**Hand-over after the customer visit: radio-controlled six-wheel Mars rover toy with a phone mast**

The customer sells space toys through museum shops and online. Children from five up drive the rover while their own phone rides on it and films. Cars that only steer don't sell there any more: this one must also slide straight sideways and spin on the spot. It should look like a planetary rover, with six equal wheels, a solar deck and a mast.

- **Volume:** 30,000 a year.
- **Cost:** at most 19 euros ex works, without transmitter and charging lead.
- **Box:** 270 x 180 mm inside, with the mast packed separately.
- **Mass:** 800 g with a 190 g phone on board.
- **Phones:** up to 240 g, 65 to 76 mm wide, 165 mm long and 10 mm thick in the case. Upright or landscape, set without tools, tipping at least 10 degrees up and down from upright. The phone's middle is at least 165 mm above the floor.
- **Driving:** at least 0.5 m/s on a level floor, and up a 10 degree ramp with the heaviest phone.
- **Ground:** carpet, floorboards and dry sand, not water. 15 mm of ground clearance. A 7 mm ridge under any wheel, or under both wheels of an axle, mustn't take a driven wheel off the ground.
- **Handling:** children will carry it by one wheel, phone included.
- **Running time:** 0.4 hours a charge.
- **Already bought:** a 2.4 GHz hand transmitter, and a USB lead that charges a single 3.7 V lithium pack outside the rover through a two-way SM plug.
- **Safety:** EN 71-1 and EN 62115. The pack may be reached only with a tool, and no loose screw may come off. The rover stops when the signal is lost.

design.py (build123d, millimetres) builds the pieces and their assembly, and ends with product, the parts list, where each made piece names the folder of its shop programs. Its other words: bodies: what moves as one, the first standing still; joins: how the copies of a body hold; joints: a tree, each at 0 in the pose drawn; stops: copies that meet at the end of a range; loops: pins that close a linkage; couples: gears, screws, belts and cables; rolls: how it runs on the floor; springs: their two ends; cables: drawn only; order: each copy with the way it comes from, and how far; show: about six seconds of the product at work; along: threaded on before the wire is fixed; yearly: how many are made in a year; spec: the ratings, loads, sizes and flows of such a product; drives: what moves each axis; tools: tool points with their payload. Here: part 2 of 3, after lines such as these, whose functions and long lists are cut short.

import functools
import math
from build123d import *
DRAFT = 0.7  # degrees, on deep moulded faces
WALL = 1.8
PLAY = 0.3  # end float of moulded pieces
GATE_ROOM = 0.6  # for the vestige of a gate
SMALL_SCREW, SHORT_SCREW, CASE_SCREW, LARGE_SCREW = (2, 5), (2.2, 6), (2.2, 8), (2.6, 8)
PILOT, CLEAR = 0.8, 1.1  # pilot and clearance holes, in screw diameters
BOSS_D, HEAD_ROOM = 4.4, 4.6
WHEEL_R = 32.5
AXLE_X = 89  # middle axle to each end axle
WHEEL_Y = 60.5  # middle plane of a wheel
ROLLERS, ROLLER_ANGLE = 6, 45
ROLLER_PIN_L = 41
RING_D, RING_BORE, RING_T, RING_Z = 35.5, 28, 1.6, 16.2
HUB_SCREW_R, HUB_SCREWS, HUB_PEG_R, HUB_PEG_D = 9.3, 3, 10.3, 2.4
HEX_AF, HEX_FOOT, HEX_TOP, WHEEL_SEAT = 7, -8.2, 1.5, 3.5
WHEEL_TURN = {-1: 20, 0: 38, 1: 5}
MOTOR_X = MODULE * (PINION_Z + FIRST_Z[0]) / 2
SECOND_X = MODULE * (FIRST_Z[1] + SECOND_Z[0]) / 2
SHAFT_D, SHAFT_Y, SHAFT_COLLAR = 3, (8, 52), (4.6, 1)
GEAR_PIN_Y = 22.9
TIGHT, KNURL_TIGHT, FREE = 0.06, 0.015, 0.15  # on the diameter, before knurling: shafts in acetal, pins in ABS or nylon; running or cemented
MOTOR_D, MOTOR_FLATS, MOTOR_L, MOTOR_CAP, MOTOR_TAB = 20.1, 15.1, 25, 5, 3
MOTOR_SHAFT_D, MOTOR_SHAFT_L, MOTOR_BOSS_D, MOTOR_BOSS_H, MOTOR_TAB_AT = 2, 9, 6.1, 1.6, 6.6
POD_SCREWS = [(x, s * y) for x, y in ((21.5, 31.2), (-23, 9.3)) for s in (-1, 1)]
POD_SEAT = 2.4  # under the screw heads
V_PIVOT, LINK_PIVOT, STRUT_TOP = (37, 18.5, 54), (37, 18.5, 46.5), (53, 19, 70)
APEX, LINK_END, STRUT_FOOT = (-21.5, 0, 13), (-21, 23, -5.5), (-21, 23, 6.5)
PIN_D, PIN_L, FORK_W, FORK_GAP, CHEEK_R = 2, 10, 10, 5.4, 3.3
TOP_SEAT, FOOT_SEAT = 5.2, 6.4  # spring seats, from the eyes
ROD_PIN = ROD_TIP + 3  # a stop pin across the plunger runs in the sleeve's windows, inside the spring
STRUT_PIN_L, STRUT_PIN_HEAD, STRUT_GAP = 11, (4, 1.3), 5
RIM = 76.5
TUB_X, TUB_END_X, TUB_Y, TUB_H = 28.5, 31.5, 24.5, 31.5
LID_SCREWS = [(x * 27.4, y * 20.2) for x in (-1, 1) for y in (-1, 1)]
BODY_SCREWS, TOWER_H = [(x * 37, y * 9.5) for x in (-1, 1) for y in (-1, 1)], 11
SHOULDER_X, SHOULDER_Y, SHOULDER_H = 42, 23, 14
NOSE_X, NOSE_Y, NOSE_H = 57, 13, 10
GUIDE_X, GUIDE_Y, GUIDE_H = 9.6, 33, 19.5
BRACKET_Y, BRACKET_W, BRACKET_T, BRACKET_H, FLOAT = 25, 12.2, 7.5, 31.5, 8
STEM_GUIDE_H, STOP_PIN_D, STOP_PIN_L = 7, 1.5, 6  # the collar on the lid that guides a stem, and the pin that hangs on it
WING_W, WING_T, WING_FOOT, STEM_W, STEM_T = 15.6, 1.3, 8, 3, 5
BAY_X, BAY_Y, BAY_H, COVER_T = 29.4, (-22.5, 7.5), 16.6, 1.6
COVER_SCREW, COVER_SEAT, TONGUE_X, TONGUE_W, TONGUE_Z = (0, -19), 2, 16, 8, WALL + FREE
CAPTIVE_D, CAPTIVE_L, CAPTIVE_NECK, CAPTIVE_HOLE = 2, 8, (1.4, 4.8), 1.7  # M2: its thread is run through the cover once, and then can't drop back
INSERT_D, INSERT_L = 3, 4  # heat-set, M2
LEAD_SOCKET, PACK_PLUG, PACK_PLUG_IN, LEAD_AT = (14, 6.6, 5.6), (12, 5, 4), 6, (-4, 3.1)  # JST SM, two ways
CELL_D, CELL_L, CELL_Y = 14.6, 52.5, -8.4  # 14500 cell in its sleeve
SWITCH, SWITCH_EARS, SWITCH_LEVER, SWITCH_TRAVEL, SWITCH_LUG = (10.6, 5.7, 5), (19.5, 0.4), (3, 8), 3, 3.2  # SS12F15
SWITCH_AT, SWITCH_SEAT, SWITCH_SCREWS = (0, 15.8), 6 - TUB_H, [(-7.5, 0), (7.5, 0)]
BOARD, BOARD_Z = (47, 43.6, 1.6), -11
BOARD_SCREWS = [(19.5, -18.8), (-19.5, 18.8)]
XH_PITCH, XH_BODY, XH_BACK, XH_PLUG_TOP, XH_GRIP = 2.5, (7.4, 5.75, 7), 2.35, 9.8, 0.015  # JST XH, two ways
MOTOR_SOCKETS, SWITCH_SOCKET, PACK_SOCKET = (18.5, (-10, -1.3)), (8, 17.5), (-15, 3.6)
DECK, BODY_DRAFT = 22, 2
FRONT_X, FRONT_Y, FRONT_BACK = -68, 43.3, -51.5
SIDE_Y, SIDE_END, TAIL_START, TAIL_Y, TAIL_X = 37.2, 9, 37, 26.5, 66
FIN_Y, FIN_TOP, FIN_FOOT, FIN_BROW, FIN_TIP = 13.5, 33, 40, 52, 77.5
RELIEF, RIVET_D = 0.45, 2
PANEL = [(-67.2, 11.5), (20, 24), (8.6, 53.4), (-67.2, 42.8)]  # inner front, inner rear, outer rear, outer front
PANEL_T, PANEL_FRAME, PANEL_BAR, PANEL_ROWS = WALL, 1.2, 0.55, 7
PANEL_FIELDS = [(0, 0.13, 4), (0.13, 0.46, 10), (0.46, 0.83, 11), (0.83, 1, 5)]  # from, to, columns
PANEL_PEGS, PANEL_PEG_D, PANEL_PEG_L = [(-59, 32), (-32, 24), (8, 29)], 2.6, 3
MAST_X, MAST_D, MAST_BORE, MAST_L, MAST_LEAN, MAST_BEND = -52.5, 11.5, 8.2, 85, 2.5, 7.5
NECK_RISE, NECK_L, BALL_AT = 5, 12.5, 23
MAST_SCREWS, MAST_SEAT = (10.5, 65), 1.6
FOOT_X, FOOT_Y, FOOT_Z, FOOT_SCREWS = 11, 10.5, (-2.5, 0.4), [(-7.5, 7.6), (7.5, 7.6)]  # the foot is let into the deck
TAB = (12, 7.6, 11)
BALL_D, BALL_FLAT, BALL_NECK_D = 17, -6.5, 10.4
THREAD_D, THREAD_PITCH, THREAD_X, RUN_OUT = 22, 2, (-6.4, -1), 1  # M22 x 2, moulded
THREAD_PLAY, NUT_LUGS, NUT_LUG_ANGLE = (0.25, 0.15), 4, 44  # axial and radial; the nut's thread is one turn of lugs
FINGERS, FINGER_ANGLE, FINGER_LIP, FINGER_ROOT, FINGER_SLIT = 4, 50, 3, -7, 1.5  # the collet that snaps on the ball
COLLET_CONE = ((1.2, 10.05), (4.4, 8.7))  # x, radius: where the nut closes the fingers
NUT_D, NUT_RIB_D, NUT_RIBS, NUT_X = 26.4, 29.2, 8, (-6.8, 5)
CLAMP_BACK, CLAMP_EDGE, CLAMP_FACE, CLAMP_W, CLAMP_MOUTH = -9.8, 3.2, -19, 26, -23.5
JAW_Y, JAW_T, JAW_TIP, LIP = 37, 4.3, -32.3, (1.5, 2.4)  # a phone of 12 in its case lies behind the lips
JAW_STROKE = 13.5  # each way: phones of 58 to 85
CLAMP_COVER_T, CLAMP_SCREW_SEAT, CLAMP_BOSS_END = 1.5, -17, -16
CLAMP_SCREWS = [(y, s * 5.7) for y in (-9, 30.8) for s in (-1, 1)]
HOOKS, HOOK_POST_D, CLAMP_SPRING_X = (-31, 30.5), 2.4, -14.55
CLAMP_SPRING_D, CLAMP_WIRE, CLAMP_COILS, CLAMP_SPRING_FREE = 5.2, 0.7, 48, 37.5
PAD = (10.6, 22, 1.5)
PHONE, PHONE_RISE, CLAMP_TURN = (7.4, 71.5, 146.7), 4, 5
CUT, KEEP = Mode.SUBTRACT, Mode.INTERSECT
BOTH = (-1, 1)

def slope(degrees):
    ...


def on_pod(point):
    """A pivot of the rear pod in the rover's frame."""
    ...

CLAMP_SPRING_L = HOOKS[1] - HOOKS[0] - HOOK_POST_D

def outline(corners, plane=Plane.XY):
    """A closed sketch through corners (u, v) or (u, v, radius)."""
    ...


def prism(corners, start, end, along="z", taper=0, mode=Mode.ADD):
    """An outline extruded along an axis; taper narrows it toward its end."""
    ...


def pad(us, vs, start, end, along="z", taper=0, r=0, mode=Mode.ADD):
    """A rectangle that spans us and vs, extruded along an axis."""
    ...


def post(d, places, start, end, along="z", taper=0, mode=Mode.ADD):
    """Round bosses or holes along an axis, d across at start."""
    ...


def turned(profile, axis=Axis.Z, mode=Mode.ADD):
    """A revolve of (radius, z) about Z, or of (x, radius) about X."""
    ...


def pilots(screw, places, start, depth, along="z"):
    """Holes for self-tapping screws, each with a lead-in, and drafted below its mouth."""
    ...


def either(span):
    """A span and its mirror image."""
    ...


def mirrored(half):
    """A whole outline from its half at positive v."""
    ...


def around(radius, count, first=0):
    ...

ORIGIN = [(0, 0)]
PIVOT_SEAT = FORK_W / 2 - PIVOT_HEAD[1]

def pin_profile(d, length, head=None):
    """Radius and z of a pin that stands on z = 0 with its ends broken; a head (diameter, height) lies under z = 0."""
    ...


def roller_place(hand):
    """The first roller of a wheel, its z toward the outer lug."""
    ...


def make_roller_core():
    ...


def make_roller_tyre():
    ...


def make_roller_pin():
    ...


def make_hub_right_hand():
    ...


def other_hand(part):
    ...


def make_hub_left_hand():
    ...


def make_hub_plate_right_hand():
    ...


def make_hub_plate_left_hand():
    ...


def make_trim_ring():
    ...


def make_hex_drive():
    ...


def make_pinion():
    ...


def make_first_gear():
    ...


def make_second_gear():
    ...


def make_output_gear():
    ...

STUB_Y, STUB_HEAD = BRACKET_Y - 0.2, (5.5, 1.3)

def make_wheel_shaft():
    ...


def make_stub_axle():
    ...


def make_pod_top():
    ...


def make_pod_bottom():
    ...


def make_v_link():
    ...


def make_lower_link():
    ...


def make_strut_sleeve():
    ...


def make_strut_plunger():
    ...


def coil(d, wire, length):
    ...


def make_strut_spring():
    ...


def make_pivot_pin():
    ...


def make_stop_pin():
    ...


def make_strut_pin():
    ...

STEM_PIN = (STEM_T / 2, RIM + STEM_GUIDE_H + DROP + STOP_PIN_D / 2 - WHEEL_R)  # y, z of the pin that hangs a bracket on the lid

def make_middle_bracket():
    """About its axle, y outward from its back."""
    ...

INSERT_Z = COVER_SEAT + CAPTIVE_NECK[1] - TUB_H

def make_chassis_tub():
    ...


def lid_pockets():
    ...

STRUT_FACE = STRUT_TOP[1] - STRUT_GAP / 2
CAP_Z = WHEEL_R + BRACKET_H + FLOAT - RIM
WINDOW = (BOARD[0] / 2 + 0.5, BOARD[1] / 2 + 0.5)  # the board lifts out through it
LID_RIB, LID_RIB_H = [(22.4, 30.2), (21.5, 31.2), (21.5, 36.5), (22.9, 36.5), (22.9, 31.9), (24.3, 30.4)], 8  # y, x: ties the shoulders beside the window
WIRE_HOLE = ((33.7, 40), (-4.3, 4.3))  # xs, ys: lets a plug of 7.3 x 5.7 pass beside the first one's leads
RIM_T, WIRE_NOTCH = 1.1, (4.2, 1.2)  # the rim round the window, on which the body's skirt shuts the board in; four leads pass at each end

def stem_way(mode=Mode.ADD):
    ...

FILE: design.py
def make_chassis_lid():
    sx, sz = STRUT_TOP[0], STRUT_TOP[2] - RIM
    with BuildPart() as lid:
        pad((-TUB_END_X - 0.2, TUB_END_X + 0.2), (-TUB_Y, TUB_Y), 0, WALL)
        pad((-GUIDE_X, GUIDE_X), (-GUIDE_Y, GUIDE_Y), 0, WALL)
        with PolarLocations(0, 2):
            prism(mirrored([(TUB_END_X + 0.1, SHOULDER_Y), (SHOULDER_X, SHOULDER_Y, 5)]), WALL, -SHOULDER_H, taper=DRAFT)
            pad((SHOULDER_X - 2, NOSE_X), (-NOSE_Y, NOSE_Y), WALL, -NOSE_H, taper=DRAFT, r=2)
            pad((-BRACKET_W / 2, BRACKET_W / 2), (BRACKET_Y + STEM_T + PLAY, GUIDE_Y), 0, CAP_Z, taper=DRAFT)  # upper stop of a bracket
            prism([(x, y) for y, x in mirrored(LID_RIB)], WALL, LID_RIB_H, taper=DRAFT)
            pad((WINDOW[0], WINDOW[0] + RIM_T), (-WINDOW[1] - 1, WINDOW[1] + 1), WALL, LID_RIB_H, taper=DRAFT)
            pad((WINDOW[0] - 1, WINDOW[0] + 2), (-WIRE_NOTCH[0] / 2, WIRE_NOTCH[0] / 2), LID_RIB_H, LID_RIB_H - WIRE_NOTCH[1], taper=3, mode=CUT)
            pad((-STEM_W / 2 - WALL, STEM_W / 2 + WALL), (TUB_Y - 1, BRACKET_Y + STEM_T + WALL), WALL, STEM_GUIDE_H, taper=DRAFT)
            stem_way(CUT)
            pad((TUB_END_X - WALL - 1.4, TUB_END_X - WALL - 0.15), (-17.9, 17.9), 0, -1.5, taper=8)  # lip inside the tub, between the screw posts
        add(lid_pockets(), mode=CUT)
        with BuildPart(mode=Mode.PRIVATE) as horn:  # carries a strut's pin
            prism([(-2.3, WALL), (-2.15, sz - 2.2, 2), (2.15, sz - 2.2, 2), (2.3, WALL)], NOSE_Y - 1, STRUT_FACE + 1, "y")
            pad((-5, 5), (0, STRUT_FACE + 0.1), WALL, -NOSE_H, taper=DRAFT, mode=KEEP)
        with PolarLocations(0, 2):
            for ys in either((NOSE_Y - 4, NOSE_Y - 0.9)):
                pad((sx - 2.1, NOSE_X - 1.4), ys, sz + 2.3, 1.1 - NOSE_H, taper=-DRAFT)  # boss behind a horn, run into the nose's corner
        for end in BOTH:
            for side in BOTH:
                add(Location((end * sx, 0, 0), (0, 0, 90 - 90 * side)) * horn.part)
                post(PIN_D - KNURL_TIGHT, [(end * sx, sz)], side * (STRUT_FACE + 1), side * (STRUT_FACE + STRUT_GAP - STRUT_PIN_L), "y", mode=CUT)
        pad((-WINDOW[0], WINDOW[0]), (-WINDOW[1], WINDOW[1]), 0, WALL, r=0.6, mode=CUT)
        post(CASE_SCREW[0] * CLEAR, LID_SCREWS, 0, WALL, mode=CUT)
        post(7.9, BODY_SCREWS, TOWER_H, 1.2 - SHOULDER_H, taper=-0.6)  # hollow towers that carry the body
        post(5.3, BODY_SCREWS, TOWER_H - WALL, -SHOULDER_H, taper=-0.6, mode=CUT)
        post(LARGE_SCREW[0] * CLEAR, BODY_SCREWS, TOWER_H - WALL, TOWER_H, mode=CUT)
        with PolarLocations(0, 2):
            pad(*WIRE_HOLE, -SHOULDER_H, 2 - SHOULDER_H, r=0.6, mode=CUT)
    return lid.part


def make_battery_cover():
    """Its outer face on z = 0"""
    with BuildPart() as cover:
        pad((0.2 - BAY_X, BAY_X - 0.2), (BAY_Y[0] + PLAY, BAY_Y[1] - PLAY), 0, COVER_T, r=1)
        for xs in either((TONGUE_X - TONGUE_W / 2, TONGUE_X + TONGUE_W / 2)):
            y = BAY_Y[1]
            prism([(y - 2, 0), (y + 1.2, 0), (y + 1.2, TONGUE_Z), (y + 3.6, TONGUE_Z), (y + 3.6, TONGUE_Z + 0.95), (y + 0.4, TONGUE_Z + 1.25), (y - 2, COVER_T)], *xs, "x")
        post(6.3, [COVER_SCREW], COVER_T, COVER_T + COVER_SEAT, taper=DRAFT)
        post(HEAD_ROOM - 0.2, [COVER_SCREW], 0, COVER_SEAT, mode=CUT)
        post(CAPTIVE_HOLE, [COVER_SCREW], 0, 5, mode=CUT)
        with GridLocations(2.4, 0, 5, 1):  # finger grip
            pad((-0.5, 0.5), (-13, -5), 0, 0.4, mode=CUT)
    return cover.part


SOCKETS = [((end * MOTOR_SOCKETS[0], y), 90, False) for end in BOTH for y in MOTOR_SOCKETS[1]] + [(SWITCH_SOCKET, 0, False), (PACK_SOCKET, 0, True)]  # place, turn, on the underside
SOCKET_PLACES = [Location((*at, 0 if under else BOARD[2])) * Rot(0, 0, turn) * Rot(180 * under, 0, 0) for at, turn, under in SOCKETS]
AERIAL_AT = (-13, 17.5)
SWITCH_NOTCH = (-1, 5, 2.6)  # x, width and depth of the way for the switch wires


def make_receiver_board():
    with BuildPart() as board:
        pad((-BOARD[0] / 2, BOARD[0] / 2), (-BOARD[1] / 2, BOARD[1] / 2), 0, BOARD[2])
        post(2.4, BOARD_SCREWS, 0, BOARD[2], mode=CUT)
        x, width, depth = SWITCH_NOTCH
        pad((x - width / 2, x + width / 2), (BOARD[1] / 2 - depth, BOARD[1]), 0, BOARD[2], r=1, mode=CUT)
        post(1, [tuple((place * Pos(s * XH_PITCH / 2, 0)).position)[:2] for place in SOCKET_PLACES for s in BOTH] + [AERIAL_AT], 0, BOARD[2], mode=CUT)
    return board.part


# ---------------------------------------------------------------- body: z = 0 at its rim

BODY_PLAN = [(FRONT_X, FRONT_Y), (FRONT_BACK - 0.3, FRONT_Y), (FRONT_BACK + 0.3, SIDE_Y), (SIDE_END, SIDE_Y), (TAIL_START, TAIL_Y), (TAIL_X, TAIL_Y)]
VENT_Z = (19.5, 27)


@functools.cache
def body_room():
    w = WALL
    with BuildPart() as room:
        prism(mirrored([(FRONT_X + w, FRONT_Y - w), (FRONT_BACK - w - 0.2, FRONT_Y - w), (FRONT_BACK - w + 0.4, SIDE_Y - w), (SIDE_END - 0.3, SIDE_Y - w), (TAIL_START - 0.3, TAIL_Y - w), (TAIL_X - w, TAIL_Y - w)]), 0, DECK - w, taper=BODY_DRAFT)
        for ys in either((FIN_Y + w - 0.6, TAIL_Y - w - 0.1)):
            add(fin_room(ys))
    return room.part


def fin_room(ys):
    with BuildPart() as room:
        prism([(FIN_FOOT - 1.5, DECK - 4), (TAIL_X, DECK - 4), (TAIL_X, FIN_TOP - 3.4), (FIN_BROW + 5, FIN_TOP - 2.6), (FIN_BROW + 0.8, FIN_TOP - 2)], *ys, "y")
        pad((0, TAIL_X - WALL - 0.1), ys, 0, FIN_TOP, taper=BODY_DRAFT, mode=KEEP)
    return room.part


def fin(side):
    inner, outer = FIN_Y - 0.8, TAIL_Y
    with BuildPart() as part:
        wall = TAIL_X - (FIN_TOP - 5.5) * slope(BODY_DRAFT)
        prism([(FIN_FOOT, DECK), (FIN_FOOT, DECK - 1), (TAIL_X - (DECK - 1) * slope(BODY_DRAFT), DECK - 1), (wall, FIN_TOP - 5.5), (FIN_TIP, FIN_TOP - 3.4), (FIN_TIP, FIN_TOP), (FIN_BROW, FIN_TOP)], -30, 30, "y")
        prism([(x, side * y) for x, y in ((30, inner), (TAIL_X - 2, inner), (FIN_TIP + 3, inner + 0.25), (FIN_TIP + 3, outer - 0.25), (TAIL_X, outer), (30, outer))], 0, FIN_TOP + 1, taper=BODY_DRAFT, mode=KEEP)
    return part.part


def wall_plane(x, y, heading):
    """A leaning wall of the body: u to the right as one faces it, v up, z out of it."""
    return Location((x, y, 0), (0, 0, heading + 90)) * Rot(90 - BODY_DRAFT, 0, 0)


def rivets(places):
    with Locations(*[(u, v, -0.55) for u, v in places]):
        add(rivet_head())


def rivet_head():
    with BuildPart() as head:
        Sphere(RIVET_D * 0.6)
        split(bisect_by=Plane.XY.offset(0.2))
    return head.part


FIN_VENT = (FIN_Y + 2, TAIL_Y - 3)


def make_body():
    sunk = dict(start=0.1, end=-RELIEF, taper=20, mode=CUT)
    with BuildPart() as body:
        prism(mirrored(BODY_PLAN), 0, DECK, taper=BODY_DRAFT)
        for side in BOTH:
            add(fin(side))
        prism(mirrored([(TAIL_START - 2.6, TAIL_Y + 0.8), (TAIL_X + 0.8, TAIL_Y + 0.8)]), 0, 3, taper=BODY_DRAFT)  # ledge round the tail
        with Locations(wall_plane(FRONT_X, 0, 180)):
            with GridLocations(9, 0, 6, 1):
                pad((-3.5, 3.5), (2.5, 19.5), **sunk)
            for side in BOTH:
                prism([(side * 35.5, 19.5), (side * 41, 19.5), (side * 36.6, 2.5), (side * 35.5, 2.5)], **sunk)
            rivets([(side * 32, 4 + 3.5 * k) for side in BOTH for k in range(5)])
        with Locations(wall_plane(TAIL_X, 0, 0)):
            pad((-16, 16), (4, 14), **sunk)
            rivets([(side * 19.5, 5 + 4 * k) for side in BOTH for k in range(3)])
        for side in BOTH:
            with Locations(wall_plane(0, side * SIDE_Y, side * 90)):
                for xs in ((-46, -18.5), (-6, 8)):
                    pad(sorted(-side * x for x in xs), (2, 20), r=0.8, **sunk)
                rivets([(side * 12.6, 4 + 4.3 * k) for k in range(4)])
            with Locations(wall_plane(0, side * TAIL_Y, side * 90)):
                pad(sorted(-side * x for x in (41.5, 61.5)), (3.6, 20), r=0.8, **sunk)
        for ys in either(FIN_VENT):
            pad((ys[0] - 1.3, ys[1] + 1.3), (VENT_Z[0], VENT_Z[1] + 1.2), TAIL_X - 2, TAIL_X + 0.9, "x", DRAFT)  # vent under each fin
            pad(ys, (VENT_Z[0] + 1.2, VENT_Z[1] - 0.3), TAIL_X + 1, TAIL_X - 4, "x", DRAFT, mode=CUT)
            pad(ys, (FIN_TOP - 2.4, FIN_TOP - 1), FIN_TIP, FIN_TIP - 4, "x", 1, mode=CUT)
            prism([(FIN_BROW + 1, FIN_TOP), (FIN_BROW + 11.5, FIN_TOP - 1.8), (FIN_BROW + 11.7, FIN_TOP)], *ys, "y", mode=CUT)  # scoop on top
        add(body_room(), mode=CUT)
        under, screws = DECK - WALL, [(MAST_X + x, y) for x, y in FOOT_SCREWS]
        post(5.3, BODY_SCREWS, TOWER_H, under, taper=-0.6)
        pilots(LARGE_SCREW, BODY_SCREWS, TOWER_H, under - TOWER_H)
        floor = DECK + FOOT_Z[0]
        pad((FRONT_X + 2, MAST_X + FOOT_X + WALL), (-FOOT_Y - WALL, FOOT_Y + WALL), under + 0.1, floor - WALL, taper=DRAFT)  # well for the mast's foot
        for x, y in BODY_SCREWS[:2]:
            pad((MAST_X + FOOT_X + 1, x - 1.3), (y - 2.2, y + 2.2), under + 0.1, floor - WALL, taper=DRAFT)  # joins a front post to the well
        post(BOSS_D + 0.4, screws, floor - 1, floor - 7.5, taper=DRAFT)
        with Locations((MAST_X, 0)):
            pad((-TAB[0] / 2 - WALL, TAB[0] / 2 + WALL), (-TAB[1] / 2 - WALL, TAB[1] / 2 + WALL), floor - 1, DECK - TAB[2], taper=DRAFT)
            pad((-FOOT_X - 0.15, FOOT_X + 0.15), (-FOOT_Y - 0.15, FOOT_Y + 0.15), DECK, floor, taper=DRAFT, r=1.6, mode=CUT)
            pad((-TAB[0] / 2 - 0.03, TAB[0] / 2 + 0.03), (-TAB[1] / 2 - 0.03, TAB[1] / 2 + 0.03), floor, DECK - TAB[2], taper=DRAFT, mode=CUT)
            pad((-TAB[0] / 2 - 0.5, TAB[0] / 2 + 0.5), (-TAB[1] / 2 - 0.5, TAB[1] / 2 + 0.5), floor, floor - 0.6, taper=45, mode=CUT)
        pilots(CASE_SCREW, screws, floor, -6.2)
        with BuildPart():  # skirt that shuts the board in
            x, y = WINDOW[0] + 0.05, LID_RIB[0][0] + 0.4
            pad((-x - 1.2, x + 1.2), (-y - 1.2, y + 1.2), LID_RIB_H + 0.1, under + 0.1, taper=-0.55)
            pad((-x, x), (-y, y), LID_RIB_H + 0.1, under + 0.1, taper=0.55, mode=CUT)
        pegs = [(x, side * y) for x, y in PANEL_PEGS for side in BOTH]
        post(PANEL_PEG_D + 2.2, pegs, under, DECK - PANEL_PEG_L)
        post(PANEL_PEG_D + FREE, pegs, DECK, DECK - PANEL_PEG_L, mode=CUT)
    return body.part


def panel_point(along, across):
    a, b, c, d = (Vector(p) for p in PANEL)
    p = (a + (b - a) * along) * (1 - across) + (d + (c - d) * along) * across
    return p.X, p.Y, PANEL_T


@functools.cache
def make_panel_right():
    length, width = (Vector(PANEL[2]) - Vector(PANEL[3])).length, PANEL[3][1] - PANEL[0][1]

    def steps(start, end, count, size):
        bar, start, end = PANEL_BAR / size, start + PANEL_FRAME / size * (0.6 if start else 1), end - PANEL_FRAME / size * (1 if end == 1 else 0.6)
        pitch = (end - start + bar) / count
        return [(start + k * pitch, start + (k + 1) * pitch - bar) for k in range(count)]

    with BuildPart() as panel:
        prism([(*corner, 0.6) for corner in PANEL], 0, PANEL_T)
        post(PANEL_PEG_D, PANEL_PEGS, 0, -PANEL_PEG_L)
        chamfer(panel.edges().group_by(Axis.Z)[0], 0.3)
        cells = [Face(Wire.make_polygon([panel_point(a, c), panel_point(b, c), panel_point(b, d), panel_point(a, d)]))
                 for field in PANEL_FIELDS for a, b in steps(*field, length) for c, d in steps(0, 1, PANEL_ROWS, width)]
        extrude(Sketch(cells), RELIEF, dir=(0, 0, -1), mode=CUT)
    return panel.part


def make_panel_left():
    return other_hand(make_panel_right())


# ---------------------------------------------------------------- mast: about the middle of its foot

UP = Vector(0, 0, 1).rotate(Axis.Y, -MAST_LEAN)
NECK = Vector(-1, 0, 0).rotate(Axis.Y, NECK_RISE)
BALL_PLACE = Location(UP * MAST_L + NECK * BALL_AT, (0, NECK_RISE, 0))
NECK_START = BALL_AT - NECK_L
MAST_SCREW_AT = [((UP * s).X, (UP * s).Z) for s in MAST_SCREWS]
MAST_PEG_AT = [(p.X, p.Z) for p in (UP * 37, UP * 76, BALL_PLACE.position)]


def bent_rod(d, start, end):
    """A rod along the mast, from start up its stem to end along its neck."""
    with BuildPart() as rod:
        with BuildLine():
            FilletPolyline(UP * start, UP * MAST_L, UP * MAST_L + NECK * end, radius=MAST_BEND)
        with BuildSketch(Plane(UP * start, x_dir=Vector(0, 1, 0).cross(UP), z_dir=UP)):
            Circle(d / 2)
        sweep()
    return rod.part


def ball_end(wall=0):
    """The ball with its neck, at the mast's end; with wall, the room inside."""
    with BuildPart() as ball:
        with Locations(Rot(0, 90, 0)):
            Sphere(BALL_D / 2 - wall)
        turned([(BALL_FLAT + wall, 0), (BALL_FLAT + wall + 0.2, BALL_D / 2), (-BALL_D, BALL_D / 2), (-BALL_D, 0)], Axis.X, CUT)
        turned([(3, 0), (3, BALL_NECK_D / 2 - wall), (6.7, BALL_NECK_D / 2 - wall), (NECK_START, MAST_D / 2 - wall), (NECK_START, 0)], Axis.X)
    return BALL_PLACE * ball.part


MAST_WALL = (MAST_D - MAST_BORE) / 2


@functools.cache
def mast_room():
    return bent_rod(MAST_BORE, 0.5, NECK_L), ball_end(MAST_WALL)


def mast_half(side):
    x, (low, high) = FOOT_X, FOOT_Z
    with BuildPart() as half:
        add(bent_rod(MAST_D, -1, NECK_L))
        add(ball_end())
        with BuildPart(mode=Mode.PRIVATE) as foot:
            prism([(0, low), (side * FOOT_Y, low), (side * FOOT_Y, high - 0.1), (0, high + 0.05)], -x - 1, x + 1, "x")
            prism([(-x, 0), (x, 0), (x - 0.12, side * FOOT_Y, 1.5), (0.12 - x, side * FOOT_Y, 1.5)], low, high + 1, mode=KEEP)
        add(foot.part)
        pad((-TAB[0] / 2, TAB[0] / 2), (-TAB[1] / 2, TAB[1] / 2), low, -TAB[2], taper=DRAFT)
        for room in mast_room():
            add(room, mode=CUT)
        with BuildPart(mode=Mode.PRIVATE) as webs:  # across the bore, at screws and pegs
            for places, long in ((MAST_SCREW_AT, 3.4 if side > 0 else 2), (MAST_PEG_AT[:2], 1.8), ([(0, 0.5)], 1.2)):
                for px, pz in places:
                    pad((px - 5, px + 5), (pz - long, pz + long), 0, side * 5, "y", -DRAFT)
            add(bent_rod(MAST_D - 1.5, -1, NECK_L), mode=KEEP)
        add(webs.part)
        post(BOSS_D, MAST_PEG_AT[2:], 0, side * (BALL_D / 2 - 1), "y", -DRAFT)  # post in the ball
        split(bisect_by=Plane.XZ, keep=Keep.BOTTOM if side > 0 else Keep.TOP)
    return half.part


def make_mast_left():
    with BuildPart() as mast:
        add(mast_half(-1))
        pilots(SHORT_SCREW, MAST_SCREW_AT, 0, -4.95, "y")
        post(1.8, MAST_PEG_AT, 0, 2, "y", 2)
    return mast.part


def make_mast_right():
    with BuildPart() as mast:
        add(mast_half(1))
        post(HEAD_ROOM - 0.2, MAST_SCREW_AT, MAST_SEAT, MAST_D, "y", -DRAFT, CUT)
        post(SHORT_SCREW[0] * CLEAR, MAST_SCREW_AT, 0, MAST_SEAT, "y", mode=CUT)
        post(1.9, MAST_PEG_AT, 0, 2.8, "y", mode=CUT)
        post(SHORT_SCREW[0] * CLEAR, FOOT_SCREWS, FOOT_Z[0], FOOT_Z[1] + 0.1, mode=CUT)
    return mast.part


# ---------------------------------------------------------------- clamp: about the ball's centre, +x toward the mast

def ball_seat():
    with Locations(Rot(0, 90, 0)):
        Sphere(BALL_D / 2, mode=CUT)


def thread_arc(foot, crest, angle, inside=False):
    """An arc of the right-hand 60 degree thread about z, between two radii."""
    def half_width(r):
        outside = THREAD_PITCH / 16 + (THREAD_D / 2 - r) * slope(30)
        return (THREAD_PITCH - THREAD_PLAY[0]) / 2 - outside if inside else outside

    with BuildPart() as arc:
        with BuildLine():
            Helix(THREAD_PITCH, THREAD_PITCH * angle / 360, crest)
        sweep(outline([(r, side * half_width(r)) for r, side in ((foot, -1), (crest, -1), (crest, 1), (foot, 1))], Plane.XZ), is_frenet=True)
    return arc.part


def on_thread(angle, inside=False):
    """The place this far round the collet's thread, or round the nut's, which bears on its front flank."""
    return Location((THREAD_X[0] + THREAD_PITCH * angle / 360 + inside * ((THREAD_PITCH + THREAD_PLAY[0]) / 2 - 0.02), 0, 0), (angle, 90, 0))


NUT_BORE, NUT_CREST = THREAD_D / 2 + THREAD_PLAY[1], COLLET_CONE[0][1] + THREAD_PLAY[1]
NUT_LUG_AT = [k * 360 / NUT_LUGS for k in range(NUT_LUGS)]


def nut_windows(mode=Mode.ADD):
    """Behind each lug, so that the thread is moulded without an unscrewing core"""
    with BuildSketch() as arc:
        Circle(NUT_BORE + 0.1)
        Circle(NUT_CREST - 0.02, mode=CUT)
        add(outline([(0, 0), *mirrored([(14, 14 * slope(NUT_LUG_ANGLE / 2 + 1))])]), mode=KEEP)
    with BuildPart() as window:
        extrude(arc.sketch, NUT_X[1] - NUT_X[0], taper=-0.6)
    with Locations(*[on_thread(angle, True) for angle in NUT_LUG_AT]):
        add(window.part, mode=mode)


def make_swivel_nut():
    """It passes over the ball and touches only the collet, so that turning the phone doesn't turn it."""
    (front, back), ((root_x, root), (tip_x, mouth)) = NUT_X, COLLET_CONE
    floor, lug = back - WALL, thread_arc(NUT_BORE + 0.18, NUT_CREST, NUT_LUG_ANGLE, True)
    seat = mouth + (root - mouth) * (tip_x - floor) / (tip_x - root_x)
    with BuildPart() as ribs:
        with Locations(*[Rot(k * 360 / NUT_RIBS, 0, 0) for k in range(NUT_RIBS)]):
            pad((-2.6, 2.6), (11.7, 16), front, back, "x", 1.5)
        turned([(front, 0), (front, NUT_RIB_D / 2), (back - 0.4, NUT_RIB_D / 2 - 0.3, 3.2), (back - 0.4, 0)], Axis.X, KEEP)
    with BuildPart() as nut:
        turned([(front, NUT_BORE + 0.4), (front, NUT_D / 2), (back, NUT_D / 2 - 0.2, 2.4), (back, 10), (back + 1, 9.9), (back + 1, mouth + 0.2), (tip_x, mouth), (floor, seat), (floor, NUT_BORE - 0.09), (front + 0.4, NUT_BORE)], Axis.X)
        add(ribs.part)
        nut_windows(CUT)
        with Locations(*[on_thread(angle - NUT_LUG_ANGLE / 2, True) for angle in NUT_LUG_AT]):
            add(lug)
    return nut.part


CLAMP_SEAM = CLAMP_BACK - CLAMP_EDGE
CLAMP_FLOOR = CLAMP_BACK - WALL
CLAMP_INSIDE = CLAMP_W / 2 - WALL
CHANNEL_END = JAW_Y - LIP[1] - 0.2  # clear of the lip
END_POCKETS = [*either((1.4, 3.3)), *either((8.1, 11.1))]  # core the end wall, in line with the gaps between the posts


def jaw(side, start):
    """The clamp's round-edged back from y = start to one end, with the lipped finger there."""
    w, out = CLAMP_W / 2, JAW_Y + JAW_T
    plan = [(side * start, -w), (side * out, -w, 3.3), (side * out, w, 3.3), (side * start, w)]
    with BuildPart() as part:
        prism(plan, CLAMP_SEAM, JAW_TIP, "x", DRAFT)
        chamfer([e for e in part.faces().sort_by(Axis.X)[0].edges() if abs(e.center().Y - side * start) > 1], 0.7)
        with BuildPart() as back:
            prism(plan, CLAMP_SEAM - 1, CLAMP_BACK, "x")
            fillet([e for e in back.faces().sort_by(Axis.X)[-1].edges() if abs(e.center().Y - side * start) > 0.01], CLAMP_EDGE - 0.1)
            split(bisect_by=Plane.YZ.offset(CLAMP_SEAM))
        lip = JAW_TIP + LIP[0]
        prism([(x, side * y) for x, y in ((CLAMP_FACE, -60), (CLAMP_FACE, JAW_Y), (lip, JAW_Y), (lip - 0.3, JAW_Y - LIP[1]), (lip - 1, JAW_Y - LIP[1]), (JAW_TIP, JAW_Y - LIP[1] + 0.5), (JAW_TIP - 1, JAW_Y - LIP[1]), (JAW_TIP - 1, -60))], -w, w, mode=CUT)
    add(part.part)


def hook_rib(ys, floor):
    """Backs a spring post up to its hook"""
    pad(ys, (-0.9, 0.9), floor, CLAMP_SPRING_X + 0.4, "x", DRAFT)


COLLET_BORE = BALL_D / 2 + 0.15


def sectors(profile, angle, first=0):
    """A profile of (x, radius) revolved through this angle, once for each finger of the collet."""
    with BuildPart() as ring:
        with BuildPart(mode=Mode.PRIVATE) as sector:
            revolve(outline(profile, Plane.XZ), Axis.X, angle)
        with Locations(*[Rot(first - angle / 2 + k * 360 / FINGERS, 0, 0) for k in range(FINGERS)]):
            add(sector.part)
    return ring.part


def collet_slits(mode=Mode.ADD):
    with Locations(*[Rot(side * FINGER_ANGLE / 2 + k * 360 / FINGERS, 0, 0) for k in range(FINGERS) for side in BOTH]):
        pad((-FINGER_SLIT / 2, FINGER_SLIT / 2), (6, 12), NUT_X[1], FINGER_ROOT, "x", DRAFT, mode=mode)


def collet():
    """A threaded tube, slit into sprung fingers that reach past the ball's equator and, between them, seats that stop short of it"""
    (start, tip), major, root = THREAD_X, THREAD_D / 2, COLLET_CONE[0][1]
    lip, floor = math.sqrt(BALL_D ** 2 / 4 - FINGER_LIP ** 2), CLAMP_BACK - 1.4
    half_turn = thread_arc(root - 0.15, major, 180)
    with BuildPart() as thread:
        with Locations(*map(on_thread, range(-360, 1260, 180))):
            add(half_turn)
        turned([(start - 0.1, 9), (start - 0.1, root - 0.1), (start + 0.5, major + 0.1), (tip - 0.8, major + 0.1), (tip - 0.1, root - 0.1), (tip - 0.1, 9)], Axis.X, KEEP)
    with BuildPart() as part:
        turned([(tip, COLLET_BORE - 0.14), (tip, root), (start - RUN_OUT, root), (start - RUN_OUT - 0.1, 11.9), (floor, 12), (floor, COLLET_BORE)], Axis.X)
        add(sectors([(tip, COLLET_BORE - 0.14), (tip, root), *COLLET_CONE, (COLLET_CONE[1][0], lip + 0.1), (FINGER_LIP, lip), (0, lip + 0.4), (0, BALL_D / 2)], FINGER_ANGLE))
        add(sectors([(tip, 7), (tip, 9), (-6.5, 9), (-5.2, 7)], 360 / FINGERS - FINGER_ANGLE, 180 / FINGERS))
        ball_seat()
        add(thread.part)
        collet_slits(CUT)
    return part.part


def make_clamp_base():
    socket = collet()
    with BuildPart() as base:
        jaw(1, CLAMP_MOUTH)
        post(2 * COLLET_BORE + 1, ORIGIN, CLAMP_BACK - 1.4, CLAMP_BACK, "x", mode=CUT)
        add(socket)
        with BuildPart(mode=CUT):  # channel, hollow behind the seat, screw bosses
            pad((CLAMP_MOUTH - 1, CHANNEL_END), (-CLAMP_INSIDE - 0.1, CLAMP_INSIDE + 0.1), CLAMP_FACE, CLAMP_FLOOR, "x", DRAFT)
            post(2 * COLLET_BORE, ORIGIN, CLAMP_FLOOR, CLAMP_BACK - 1.4, "x")
            post(BOSS_D - 0.1, CLAMP_SCREWS, CLAMP_BOSS_END, 0, "x", -DRAFT, CUT)
        for zs in END_POCKETS:
            pad((CHANNEL_END - 1, JAW_Y), zs, CLAMP_FACE, CLAMP_FLOOR - 0.1, "x", mode=CUT)
        pilots(SMALL_SCREW, CLAMP_SCREWS, CLAMP_BOSS_END, 4.7, "x")
        post(HOOK_POST_D, [(HOOKS[1], 0)], CLAMP_FLOOR, CLAMP_FACE + CLAMP_COVER_T, "x", DRAFT)
        hook_rib((HOOKS[1], CHANNEL_END + 0.2), CLAMP_FLOOR)
    return base.part


def make_clamp_cover():
    with BuildPart() as cover:
        pad((CLAMP_MOUTH + GATE_ROOM, CHANNEL_END - 0.15), (0.05 - CLAMP_INSIDE, CLAMP_INSIDE - 0.05), CLAMP_FACE, CLAMP_FACE + CLAMP_COVER_T, "x")
        post(6.1, CLAMP_SCREWS, CLAMP_FACE + CLAMP_COVER_T, CLAMP_BOSS_END, "x", DRAFT)
        post(4.1, CLAMP_SCREWS, CLAMP_FACE, CLAMP_SCREW_SEAT, "x", mode=CUT)
        post(SMALL_SCREW[0] * CLEAR, CLAMP_SCREWS, CLAMP_FACE, CLAMP_FLOOR, "x", mode=CUT)
    return cover.part

def make_sliding_jaw():
    back, bar, rail = CLAMP_FLOOR - 0.15, CLAMP_SCREWS[0][0] + BOSS_D / 2 + JAW_STROKE, CLAMP_INSIDE - 0.15
    with BuildPart() as slider:
        jaw(-1, JAW_Y - LIP[1] - 0.5)
        pad((-JAW_Y, -JAW_Y + 5), (-14, 14), CLAMP_FACE - 0.5, 0, "x", mode=CUT)
        for zs in either((rail - 2.1, rail)):  # the tongue's rails
            pad((-JAW_Y - 1, 16), zs, back, CLAMP_FACE + CLAMP_COVER_T + 0.15, "x", DRAFT)
        pad((-JAW_Y - 1, HOOKS[0] + HOOK_POST_D / 2 - 0.1), (1 - rail, rail - 1), back, CLAMP_SEAM, "x")  # root
        for zs in either((CLAMP_SPRING_D / 2 + 1, rail - 1)):  # lugs that stop the jaw when open
            pad((bar, bar + 6), zs, back, CLAMP_SEAM, "x")
        pad((-JAW_Y - 1, -CHANNEL_END + 0.1), (-1.4, 1.4), back, CLAMP_FACE + CLAMP_COVER_T + 0.15, "x", DRAFT)  # gusset
        post(HOOK_POST_D, [(HOOKS[0], 0)], back, CLAMP_FACE + CLAMP_COVER_T + 0.15, "x", DRAFT)
        hook_rib((-CHANNEL_END - 0.2, HOOKS[0]), back)
    return slider.part


def make_clamp_spring():
    """Pulls with 4.5 to 20 N, and with 12 on a phone of 71.5."""
    return coil(CLAMP_SPRING_D, CLAMP_WIRE, CLAMP_SPRING_L)


def make_jaw_pad():
    with BuildPart() as rubber:
        pad((-PAD[0] / 2, PAD[0] / 2), (-PAD[1] / 2, PAD[1] / 2), 0, PAD[2], r=1)
    return rubber.part


# ---------------------------------------------------------------- bought parts

def make_screw(size, neck=None):
    """Pan head with a cross recess; the head bears on z = 0. It is pointed, for plastics, or has a neck (diameter, length) and a metric thread."""
    d, length = size
    shank = [(0.38 * d, -length), (d / 2, 0.12 * d - length), (d / 2, -neck[1]), (neck[0] / 2, -neck[1]), (neck[0] / 2, 0)] if neck else [(0.1 * d, -length), (d / 2, 0.8 * d - length), (d / 2, 0)]
    with BuildPart() as screw:
        turned([(0, -length), *shank, (0.95 * d, 0), (0.95 * d, 0.48 * d), (0.64 * d, 0.83 * d), (0, 0.83 * d)])
        with PolarLocations(0, 2, angular_range=180):
            prism([(-0.5 * d, 0.84 * d), (0.5 * d, 0.84 * d), (0, 0.15 * d)], -0.12 * d, 0.12 * d, "y", mode=CUT)
    return screw.part


def make_cover_insert():
    with BuildPart() as insert:
        post(INSERT_D, ORIGIN, 0, -INSERT_L)
        post(CAPTIVE_D, ORIGIN, 0, -INSERT_L, mode=CUT)
    return insert.part


def make_gear_pin():
    with BuildPart() as pin:
        turned(pin_profile(PIN_D, PIN_L))
    return pin.part


def make_motor():
    with BuildPart() as motor:
        post(MOTOR_D, ORIGIN, 0, MOTOR_CAP - MOTOR_L)
        pad((-MOTOR_D, MOTOR_D), (-MOTOR_FLATS / 2, MOTOR_FLATS / 2), 0, -MOTOR_L, mode=KEEP)
        fillet(motor.faces().sort_by(Axis.Z)[-1].edges(), 0.9)
        with BuildSketch(Plane.XY.offset(-MOTOR_L)):  # end cap
            Circle(MOTOR_D / 2 - 0.5)
            Rectangle(MOTOR_D, MOTOR_FLATS - 1, mode=KEEP)
        extrude(amount=MOTOR_CAP)
        post(MOTOR_BOSS_D, ORIGIN, -MOTOR_L - MOTOR_TAB / 2, MOTOR_BOSS_H)
        post(MOTOR_SHAFT_D + 0.04, ORIGIN, -2.6, MOTOR_BOSS_H, mode=CUT)
        with GridLocations(2 * MOTOR_TAB_AT, 0, 2, 1):
            pad((-0.2, 0.2), (-1, 1), -MOTOR_L, -MOTOR_L - MOTOR_TAB)
    return motor.part


def make_motor_shaft():
    with BuildPart() as shaft:
        post(MOTOR_SHAFT_D, ORIGIN, -2.5, MOTOR_SHAFT_L)
        chamfer(shaft.edges().group_by(Axis.Z)[-1], 0.2)
    return shaft.part


def make_battery():
    with BuildPart() as pack:
        post(CELL_D, ORIGIN, -CELL_L / 2, CELL_L / 2, "x")
        fillet(pack.edges().filter_by(GeomType.CIRCLE), 1)
    return pack.part


def make_switch():
    length, width, high = SWITCH
    x, y = (SWITCH_LEVER[0] + SWITCH_TRAVEL) / 2 + 0.05, SWITCH_LEVER[0] / 2 + 0.1
    with BuildPart() as switch:
        pad((-length / 2, length / 2), (-width / 2, width / 2), 0, high)
        pad((-SWITCH_EARS[0] / 2, SWITCH_EARS[0] / 2), (-width / 2, width / 2), high - SWITCH_EARS[1], high, r=1)
        post(SMALL_SCREW[0] * CLEAR, SWITCH_SCREWS, 0, high, mode=CUT)
        pad((-x, x), (-y, y), high - 1, high, mode=CUT)
        with GridLocations(SWITCH_TRAVEL, 0, 3, 1):
            pad((-0.2, 0.2), (-0.8, 0.8), -SWITCH_LUG, 0)
    return switch.part


def make_switch_lever():
    half, on = SWITCH_LEVER[0] / 2, -SWITCH_TRAVEL / 2
    with BuildPart() as lever:
        pad((on - half, on + half), (-half, half), SWITCH[2] - 0.95, SWITCH[2] + SWITCH_LEVER[1])
    return lever.part


def plug_outline(grip=0):
    x, back, front = XH_BODY[0] / 2 - 0.8 + grip, XH_BACK - 0.8, XH_BACK - XH_BODY[1] + 0.8
    return [(-x, front), (x, front), (x, back), (1, back), (1, back + 0.8), (-1, back + 0.8), (-1, back), (-x, back)]  # keyed by a rib


def make_socket():
    with BuildPart() as socket:
        pad((-XH_BODY[0] / 2, XH_BODY[0] / 2), (XH_BACK - XH_BODY[1], XH_BACK), 0, XH_BODY[2])
        prism(plug_outline(), 2, XH_BODY[2], mode=CUT)
        with GridLocations(XH_PITCH, 0, 2, 1):
            pad((-0.32, 0.32), (-0.32, 0.32), -3.2, 0)
    return socket.part


def make_plug():
    with BuildPart() as plug:
        prism(plug_outline(XH_GRIP), 2, XH_PLUG_TOP)
    return plug.part


def pack_plug_outline(grip=0):
    y, z = PACK_PLUG[1] / 2 + grip, LEAD_SOCKET[2] / 2
    low, high = z - PACK_PLUG[2] / 2, z + PACK_PLUG[2] / 2
    return [(1 - y, low), (y - 1, low), (y, low + 1), (y, high), (-y, high), (-y, low + 1)]  # keyed by two bevels


def make_lead_socket():
    """On the rover's flying lead, which comes out of the bay far enough for two hands to part the pair."""
    length, width, high = LEAD_SOCKET
    with BuildPart() as socket:
        pad((0, length), (-width / 2, width / 2), 0, high)
        prism(pack_plug_outline(), length - PACK_PLUG_IN, length, "x", mode=CUT)
    return socket.part


def make_battery_plug():
    """In the frame of its socket."""
    start = LEAD_SOCKET[0] - PACK_PLUG_IN
    with BuildPart() as plug:
        prism(pack_plug_outline(XH_GRIP), start, start + PACK_PLUG[0], "x")
    return plug.part


def make_phone():
    """Its back on x = 0, its screen toward -x."""
    t, w, h = PHONE[0], PHONE[1] / 2, PHONE[2] / 2
    with BuildPart() as phone:
        pad((-w, w), (-h, h), 0, -t, "x", r=10.5)
        chamfer(phone.edges().filter_by(Axis.X, reverse=True), 0.4)
        pad((1.2 - w, w - 1.2), (1.2 - h, h - 1.2), -t, 0.6 - t, "x", r=9.3, mode=CUT)
        pad((3.5 - w, 33 - w), (h - 34.5, h - 3.5), 0, 1, "x", r=7)
        post(12, [(11.5 - w, h - 11.5), (11.5 - w, h - 26.5), (25 - w, h - 19)], 1, 2, "x")
        for side, zs in ((-1, (19, 36)), (1, (19, 29)), (1, (32, 42))):
            pad((-t / 2 - 1.2, 1.2 - t / 2), zs, side * w, side * (w + 0.5), "y", r=1)
    return phone.part


def make_phone_screen():
    t, w, h = PHONE[0], PHONE[1] / 2, PHONE[2] / 2
    with BuildPart() as screen:
        pad((1.2 - w, w - 1.2), (1.2 - h, h - 1.2), -t, 0.6 - t, "x", r=9.3)
    return screen.part


# ---------------------------------------------------------------- places

END_NAME, SIDE_NAME = {-1: "front", 0: "middle", 1: "rear"}, {-1: "left", 1: "right"}
CORNERS = [(end, side) for end in BOTH for side in BOTH]
WHEELS = [(end, side) for end in (-1, 0, 1) for side in BOTH]
CHASSIS = Pos(0, 0, RIM)
MAST = Pos(MAST_X, 0, RIM + DECK)
CLAMP = MAST * BALL_PLACE * Rot(-CLAMP_TURN, 0, 0)
FLIP = Rot(180, 0, 0)


def hand_of(end, side):
    """The top rollers of the driven wheels form an X; each idler is like the wheel before it."""
    return side if end > 0 else -side


def outward(side):
    return Rot(-90 * side, 0, 0)


def pod_at(end):
    return Location((end * AXLE_X, 0, WHEEL_R), (0, 0, 90 - 90 * end))


def axle_at(end, side, x=0, y=0):
    """z outward along an axle, or along a shaft x further from the chassis."""
    return Pos(end * (AXLE_X + x), side * y, WHEEL_R) * outward(side)


def motor_x(end, side):
    return end * side * MOTOR_X


def motor_at(end, side):
    return axle_at(end, side, motor_x(end, side), MOTOR_L / 2) * Rot(0, 0, 90)


def wheel_at(end, side):
    return axle_at(end, side, y=WHEEL_Y) * Rot(0, 0, -side * WHEEL_TURN[end])


def rollers_at(end, side):
    return [wheel_at(end, side) * Rot(0, 0, k * 360 / ROLLERS) * roller_place(hand_of(end, side)) for k in range(ROLLERS)]


def pivot(point, end, side):
    x, y, z = point
    return Vector(end * x, side * y, z)


def strut_at(end, side):
    top = pivot(STRUT_TOP, end, side)
    down = pivot(on_pod(STRUT_FOOT), end, side) - top
    return Plane(top, x_dir=Vector(0, 1, 0).cross(down), z_dir=down).location


def link_at(end, side):
    start = pivot(LINK_PIVOT, end, side)
    along = (pivot(on_pod(LINK_END), end, side) - start).normalized()
    return Plane(start, x_dir=along, z_dir=Vector(0, 1, 0) - along * along.Y).location


def v_link_at(end):
    start = pivot(V_PIVOT, end, 0)
    along = pivot(on_pod(APEX), end, 0) - start
    return Plane(start, x_dir=along, z_dir=along.cross(Vector(0, end, 0))).location


def pin_at(point, side):
    return Pos(point) * outward(-side) * Pos(0, 0, -PIVOT_SEAT)


ROLLER_PLACES = [place for wheel in WHEELS for place in rollers_at(*wheel)]
HANDED = {hand: [wheel for wheel in WHEELS if hand_of(*wheel) == hand] for hand in BOTH}
FORKS = [V_PIVOT, LINK_PIVOT, on_pod(LINK_END), on_pod(STRUT_FOOT)]
PIVOT_PLACES = [pin_at(pivot(point, end, side), side) for end, side in CORNERS for point in FORKS] + [pin_at(pivot(on_pod(APEX), end, 0), end) for end in BOTH]
STOP_PIN_PLACES = [Pos(-STOP_PIN_L / 2, side * (BRACKET_Y + STEM_PIN[0]), WHEEL_R + STEM_PIN[1]) * Rot(0, 90, 0) for side in BOTH]
STOP_PIN_PLACES += [strut_at(*c) * Pos(0, -STOP_PIN_L / 2, ROD_PIN) * outward(1) for c in CORNERS]
BOARD_PLACE = CHASSIS * Pos(0, 0, BOARD_Z)
SWITCH_PLACE = CHASSIS * Pos(*SWITCH_AT, SWITCH_SEAT + SWITCH[2]) * FLIP
CELL_PLACE = CHASSIS * Pos(0, CELL_Y, COVER_T + CELL_D / 2 - TUB_H)
LEAD_PLACE = CHASSIS * Pos(*LEAD_AT, COVER_T - TUB_H)
PHONE_PLACE = CLAMP * Pos(CLAMP_FACE, 0, PHONE_RISE)
FORWARD = Rot(0, -90, 0)

if __name__ == "__main__":
    hub_right, hub_left, plate_right, plate_left = make_hub_right_hand(), make_hub_left_hand(), make_hub_plate_right_hand(), make_hub_plate_left_hand()
    ring, core, tyre, roller_pin, hex_drive = make_trim_ring(), make_roller_core(), make_roller_tyre(), make_roller_pin(), make_hex_drive()
    pod_top, pod_bottom, motor, motor_shaft, wheel_shaft = make_pod_top(), make_pod_bottom(), make_motor(), make_motor_shaft(), make_wheel_shaft()
    pinion, first_gear, second_gear, output_gear = make_pinion(), make_first_gear(), make_second_gear(), make_output_gear()
    v_link, lower_link, sleeve, plunger, spring, strut_pin = make_v_link(), make_lower_link(), make_strut_sleeve(), make_strut_plunger(), make_strut_spring(), make_strut_pin()
    bracket, stub_axle, socket, plug, jaw_pad = make_middle_bracket(), make_stub_axle(), make_socket(), make_plug(), make_jaw_pad()
    gear_pin, pivot_pin, stop_pin = make_gear_pin(), make_pivot_pin(), make_stop_pin()
    small_screw, short_screw, case_screw, large_screw = (make_screw(size) for size in (SMALL_SCREW, SHORT_SCREW, CASE_SCREW, LARGE_SCREW))
    assembly = Compound(children=[
        CHASSIS * make_chassis_tub(),  # Chassis tub-1
        CHASSIS * make_chassis_lid(),  # Chassis lid-1
        CHASSIS * make_body(),  # Body-1
        CHASSIS * Pos(0, 0, DECK) * make_panel_left(),  # Panel left-1
        CHASSIS * Pos(0, 0, DECK) * make_panel_right(),  # Panel right-1
        CHASSIS * Pos(0, 0, -TUB_H) * make_battery_cover(),  # Battery cover-1
        CELL_PLACE * make_battery(),  # Battery-1
        LEAD_PLACE * make_lead_socket(),  # Lead socket-1
        LEAD_PLACE * make_battery_plug(),  # Battery plug-1
        SWITCH_PLACE * make_switch(),  # Switch-1
        SWITCH_PLACE * make_switch_lever(),  # Switch lever-1
        BOARD_PLACE * make_receiver_board(),  # Receiver board-1
        *[BOARD_PLACE * place * socket for place in SOCKET_PLACES],  # Socket
        *[BOARD_PLACE * place * plug for place in SOCKET_PLACES],  # Plug
        *[pod_at(end) * pod_top for end in BOTH],  # Pod top
        *[pod_at(end) * FLIP * pod_bottom for end in BOTH],  # Pod bottom
        *[motor_at(*c) * motor for c in CORNERS],  # Motor
        *[motor_at(*c) * motor_shaft for c in CORNERS],  # Motor shaft
        *[axle_at(*c, motor_x(*c)) * pinion for c in CORNERS],  # Pinion
        *[axle_at(*c) * first_gear for c in CORNERS],  # First gear
        *[axle_at(*c, SECOND_X) * second_gear for c in CORNERS],  # Second gear
        *[axle_at(*c, SECOND_X, GEAR_PIN_Y) * gear_pin for c in CORNERS],  # Gear pin
        *[axle_at(*c) * output_gear for c in CORNERS],  # Output gear
        *[axle_at(*c, y=SHAFT_Y[0]) * wheel_shaft for c in CORNERS],  # Wheel shaft
        *[v_link_at(end) * v_link for end in BOTH],  # V-link
        *[link_at(*c) * lower_link for c in CORNERS],  # Lower link
        *[strut_at(*c) * sleeve for c in CORNERS],  # Strut sleeve
        *[strut_at(*c) * plunger for c in CORNERS],  # Strut plunger
        *[strut_at(*c) * Pos(0, 0, TOP_SEAT) * spring for c in CORNERS],  # Strut spring
        *[place * stop_pin for place in STOP_PIN_PLACES],  # Stop pin
        *[Pos(pivot(STRUT_TOP, end, side)) * outward(-side) * Pos(0, 0, -STRUT_GAP / 2) * strut_pin for end, side in CORNERS],  # Strut pin
        *[place * pivot_pin for place in PIVOT_PLACES],  # Pivot pin
        *[Location((0, side * BRACKET_Y, WHEEL_R), (0, 0, 90 - 90 * side)) * bracket for side in BOTH],  # Middle bracket
        *[axle_at(0, side, y=STUB_Y) * stub_axle for side in BOTH],  # Stub axle
        *[wheel_at(*w) * hex_drive for w in WHEELS],  # Hex drive
        *[wheel_at(*w) * hub_right for w in HANDED[1]],  # Hub right-hand
        *[wheel_at(*w) * hub_left for w in HANDED[-1]],  # Hub left-hand
        *[wheel_at(*w) * FLIP * plate_right for w in HANDED[1]],  # Hub plate right-hand
        *[wheel_at(*w) * FLIP * plate_left for w in HANDED[-1]],  # Hub plate left-hand
        *[wheel_at(*w) * Pos(0, 0, RING_Z) * ring for w in WHEELS],  # Trim ring
        *[place * core for place in ROLLER_PLACES],  # Roller core
        *[place * tyre for place in ROLLER_PLACES],  # Roller tyre
        *[place * Pos(0, 0, -ROLLER_PIN_L / 2) * roller_pin for place in ROLLER_PLACES],  # Roller pin
        MAST * make_mast_left(),  # Mast left-1
        MAST * make_mast_right(),  # Mast right-1
        CLAMP * make_swivel_nut(),  # Swivel nut-1
        CLAMP * make_clamp_base(),  # Clamp base-1
        CLAMP * make_clamp_cover(),  # Clamp cover-1
        CLAMP * make_sliding_jaw(),  # Sliding jaw-1
        CLAMP * Pos(CLAMP_SPRING_X, HOOKS[0] + HOOK_POST_D / 2, 0) * outward(1) * make_clamp_spring(),  # Clamp spring-1
        *[CLAMP * Pos(CLAMP_FACE - 0.6 - PAD[0] / 2, side * JAW_Y, 0) * outward(-side) * jaw_pad for side in BOTH],  # Jaw pad
        PHONE_PLACE * make_phone(),  # Phone-1
        PHONE_PLACE * make_phone_screen(),  # Phone screen-1
        *[wheel_at(*w) * Pos(*at, -WALL) * FLIP * case_screw for w in WHEELS for at in around(HUB_SCREW_R, HUB_SCREWS)],  # Hub screw
        *[wheel_at(*w) * Pos(0, 0, WHEEL_SEAT) * large_screw for w in WHEELS],  # Wheel screw
        *[pod_at(end) * Pos(*at, POD_SEAT) * case_screw for end in BOTH for at in POD_SCREWS],  # Pod screw
        *[CHASSIS * Pos(*at, WALL) * case_screw for at in LID_SCREWS],  # Lid screw
        *[CHASSIS * Pos(*at, TOWER_H - WALL) * FLIP * large_screw for at in BODY_SCREWS],  # Body screw
        *[BOARD_PLACE * Pos(*at, BOARD[2]) * short_screw for at in BOARD_SCREWS],  # Board screw
        *[CHASSIS * Pos(*SWITCH_AT, SWITCH_SEAT + SWITCH_EARS[1]) * Pos(at) * small_screw for at in SWITCH_SCREWS],  # Switch screw
        CHASSIS * Pos(*COVER_SCREW, COVER_SEAT - TUB_H) * FLIP * make_screw((CAPTIVE_D, CAPTIVE_L), CAPTIVE_NECK),  # Cover screw-1
        CHASSIS * Pos(*COVER_SCREW, INSERT_Z) * FLIP * make_cover_insert(),  # Cover insert-1
        *[MAST * Pos(x, MAST_SEAT, z) * outward(1) * short_screw for x, z in MAST_SCREW_AT],  # Mast screw
        *[MAST * Pos(*at, FOOT_Z[1] - 0.04) * case_screw for at in FOOT_SCREWS],  # Foot screw
        *[CLAMP * Pos(CLAMP_SCREW_SEAT, *at) * FORWARD * small_screw for at in CLAMP_SCREWS],  # Clamp screw
    ])


# ---------------------------------------------------------------- product

GREY, PALE, RED, BLACK, WHITE = "#9a9da1 plastic", "#b4b6b9 plastic", "#d8321e plastic", "#141414 plastic", "#e8e4d8 plastic"
POM, WIRE_STEEL, AXLE_STEEL = "acetal (POM)", "cold-heading steel C10C", "bolt steel 23MnB4"
MADE = [
    ("ABS", GREY, ["Chassis tub", "Chassis lid", "Body", "Panel left", "Panel right", "Battery cover", "Pod top", "Pod bottom", "Mast left", "Mast right",
                   "Swivel nut", "Clamp base", "Clamp cover", "Sliding jaw"]),
    ("ABS", RED, ["Strut sleeve", "Trim ring"]),
    ("ABS", BLACK, ["Hub right-hand", "Hub left-hand", "Hub plate right-hand", "Hub plate left-hand"]),
    ("ABS", PALE, ["Roller core"]),
    ("TPE", "black rubber", ["Roller tyre"]),
    ("PA6", RED, ["V-link", "Lower link", "Strut plunger"]),
    (POM, RED, ["Middle bracket"]),
    ("PA6", WHITE, ["Pinion", "Second gear"]),
    (POM, WHITE, ["First gear", "Output gear"]),
    (POM, BLACK, ["Hex drive"]),
    (AXLE_STEEL, "zinc steel", ["Wheel shaft", "Stub axle"]),
    (WIRE_STEEL, "zinc steel", ["Roller pin", "Strut pin", "Pivot pin", "Stop pin"]),
    ("stainless steel 304", "stainless steel", ["Strut spring"]),
    ("spring steel", "zinc steel", ["Clamp spring"]),
    ("rubber EPDM", "black rubber", ["Jaw pad"]),
    ("FR4", "green", ["Receiver board"]),
]
pieces = {name: {"folder": name.lower().replace(" ", "_").replace("-", "_"), "material": material, "finish": finish} for material, finish, names in MADE for name in names}
for (d, length), names in ((SMALL_SCREW, ["Clamp", "Switch"]), (SHORT_SCREW, ["Board", "Mast"]), (CASE_SCREW, ["Hub", "Pod", "Lid", "Foot"]), (LARGE_SCREW, ["Wheel", "Body"])):
    pieces |= {f"{name} screw": {"bought": f"TAPPING {d}x{length}"} for name in names}
MOTOR_NAME, SWITCH_NAME, PHONE_NAME = "small brushed DC motor 130 with knurled shaft, 3.7 V, 13000 rpm, 0.93 A stalled", "slide switch SS12F15 G8, SPDT, 0.5 A", "smartphone 146.7 x 71.5 x 7.4"
pieces |= {
    "Gear pin": {"bought": f"ISO2338 {PIN_D}x{PIN_L}"},
    "Cover screw": {"bought": f"captive pan-head screw M{CAPTIVE_D} x {CAPTIVE_L}, cross recess, with a reduced shank", "material": "steel", "finish": "zinc steel", "grams": 0.25,
                    "threads": [{"male": True, "d": CAPTIVE_D, "pitch": 0.4, "from": [0, 0, -CAPTIVE_NECK[1]], "to": [0, 0, -CAPTIVE_L]}]},
    "Cover insert": {"bought": f"INSERT M{CAPTIVE_D}x{INSERT_L}"},
    "Lead socket": {"bought": "JST SM receptacle SMR-02V with crimp contacts, 2 ways, 3 A", "material": "PA6", "finish": BLACK, "grams": 0.5},
    "Battery plug": {"bought": "JST SM plug SMP-02V with crimp contacts, 2 ways, 3 A", "material": "PA6", "finish": BLACK, "grams": 0.35},
    "Motor": {"bought": MOTOR_NAME, "material": "steel", "finish": "zinc steel", "grams": 16.6},
    "Motor shaft": {"bought": MOTOR_NAME, "material": "steel", "finish": "steel", "grams": 0.27},
    "Battery": {"bought": "lithium-ion battery pack 14500, 3.7 V 500 mAh 12C, with protection board, thermistor and lead", "material": "cell in shrink sleeve", "finish": "#2f6fc4 plastic", "grams": 19},
    "Switch": {"bought": SWITCH_NAME, "material": "zinc steel", "finish": "zinc steel", "grams": 0.8},
    "Switch lever": {"bought": SWITCH_NAME, "material": "pom", "finish": "black plastic", "grams": 0.1},
    "Socket": {"bought": "JST XH header B2B-XH-A, 2 ways, 3 A", "material": "PA6", "finish": WHITE, "grams": 0.25},
    "Plug": {"bought": "JST XH plug XHP-2 with crimp contacts, 2 ways, 3 A", "material": "PA6", "finish": WHITE, "grams": 0.2},
    "Phone": {"bought": PHONE_NAME, "material": "stainless steel", "finish": "gold", "grams": 174, "prop": True},
    "Phone screen": {"bought": PHONE_NAME, "material": "glass", "finish": "#1c1a17 plastic", "grams": 15, "prop": True},
}


def copies(piece, first, count=1):
    """Names of count copies, from the one with index first."""
    return [f"{piece}-{k + 1}" for k in range(first, first + count)]


def one(piece, index):
    return copies(piece, index)[0]


def way(place, direction=(0, 0, 1)):
    return (place * Pos(direction)).position - place.position


def put(names, direction=None, travel=0, **more):
    step = {"put": [names] if isinstance(names, str) else names, **more}
    return {**step, "from": Vector(direction), "travel": travel} if direction else step


def joint(name, kind, on, at, axis, **more):
    return {"name": name, "type": kind, "on": on, "moves": name, "at": Vector(at), "axis": Vector(axis), **more}


X, Y, Z = Vector(1, 0, 0), Vector(0, 1, 0), Vector(0, 0, 1)
SWING, ROLL, TILT = (-1.5, 15.5), 12, 17  # degrees: 13 of travel at the axle; each way, a pod's roll at mid-travel and the clamp on its ball
EFFICIENCY, MOTOR_RPM, MOTOR_RATED, MOTOR_PEAK = 0.73, 13000, 0.0007, 0.00175  # N m; the peak at stall, behind bridge and shunt
bodies, joins, joints, loops, couples, springs, stops, drives = {"chassis": ["Chassis tub-1"]}, [], [], [], [], [], [], []
wheel_steps, pod_steps, strut_steps, axle_steps = [], [], [], []
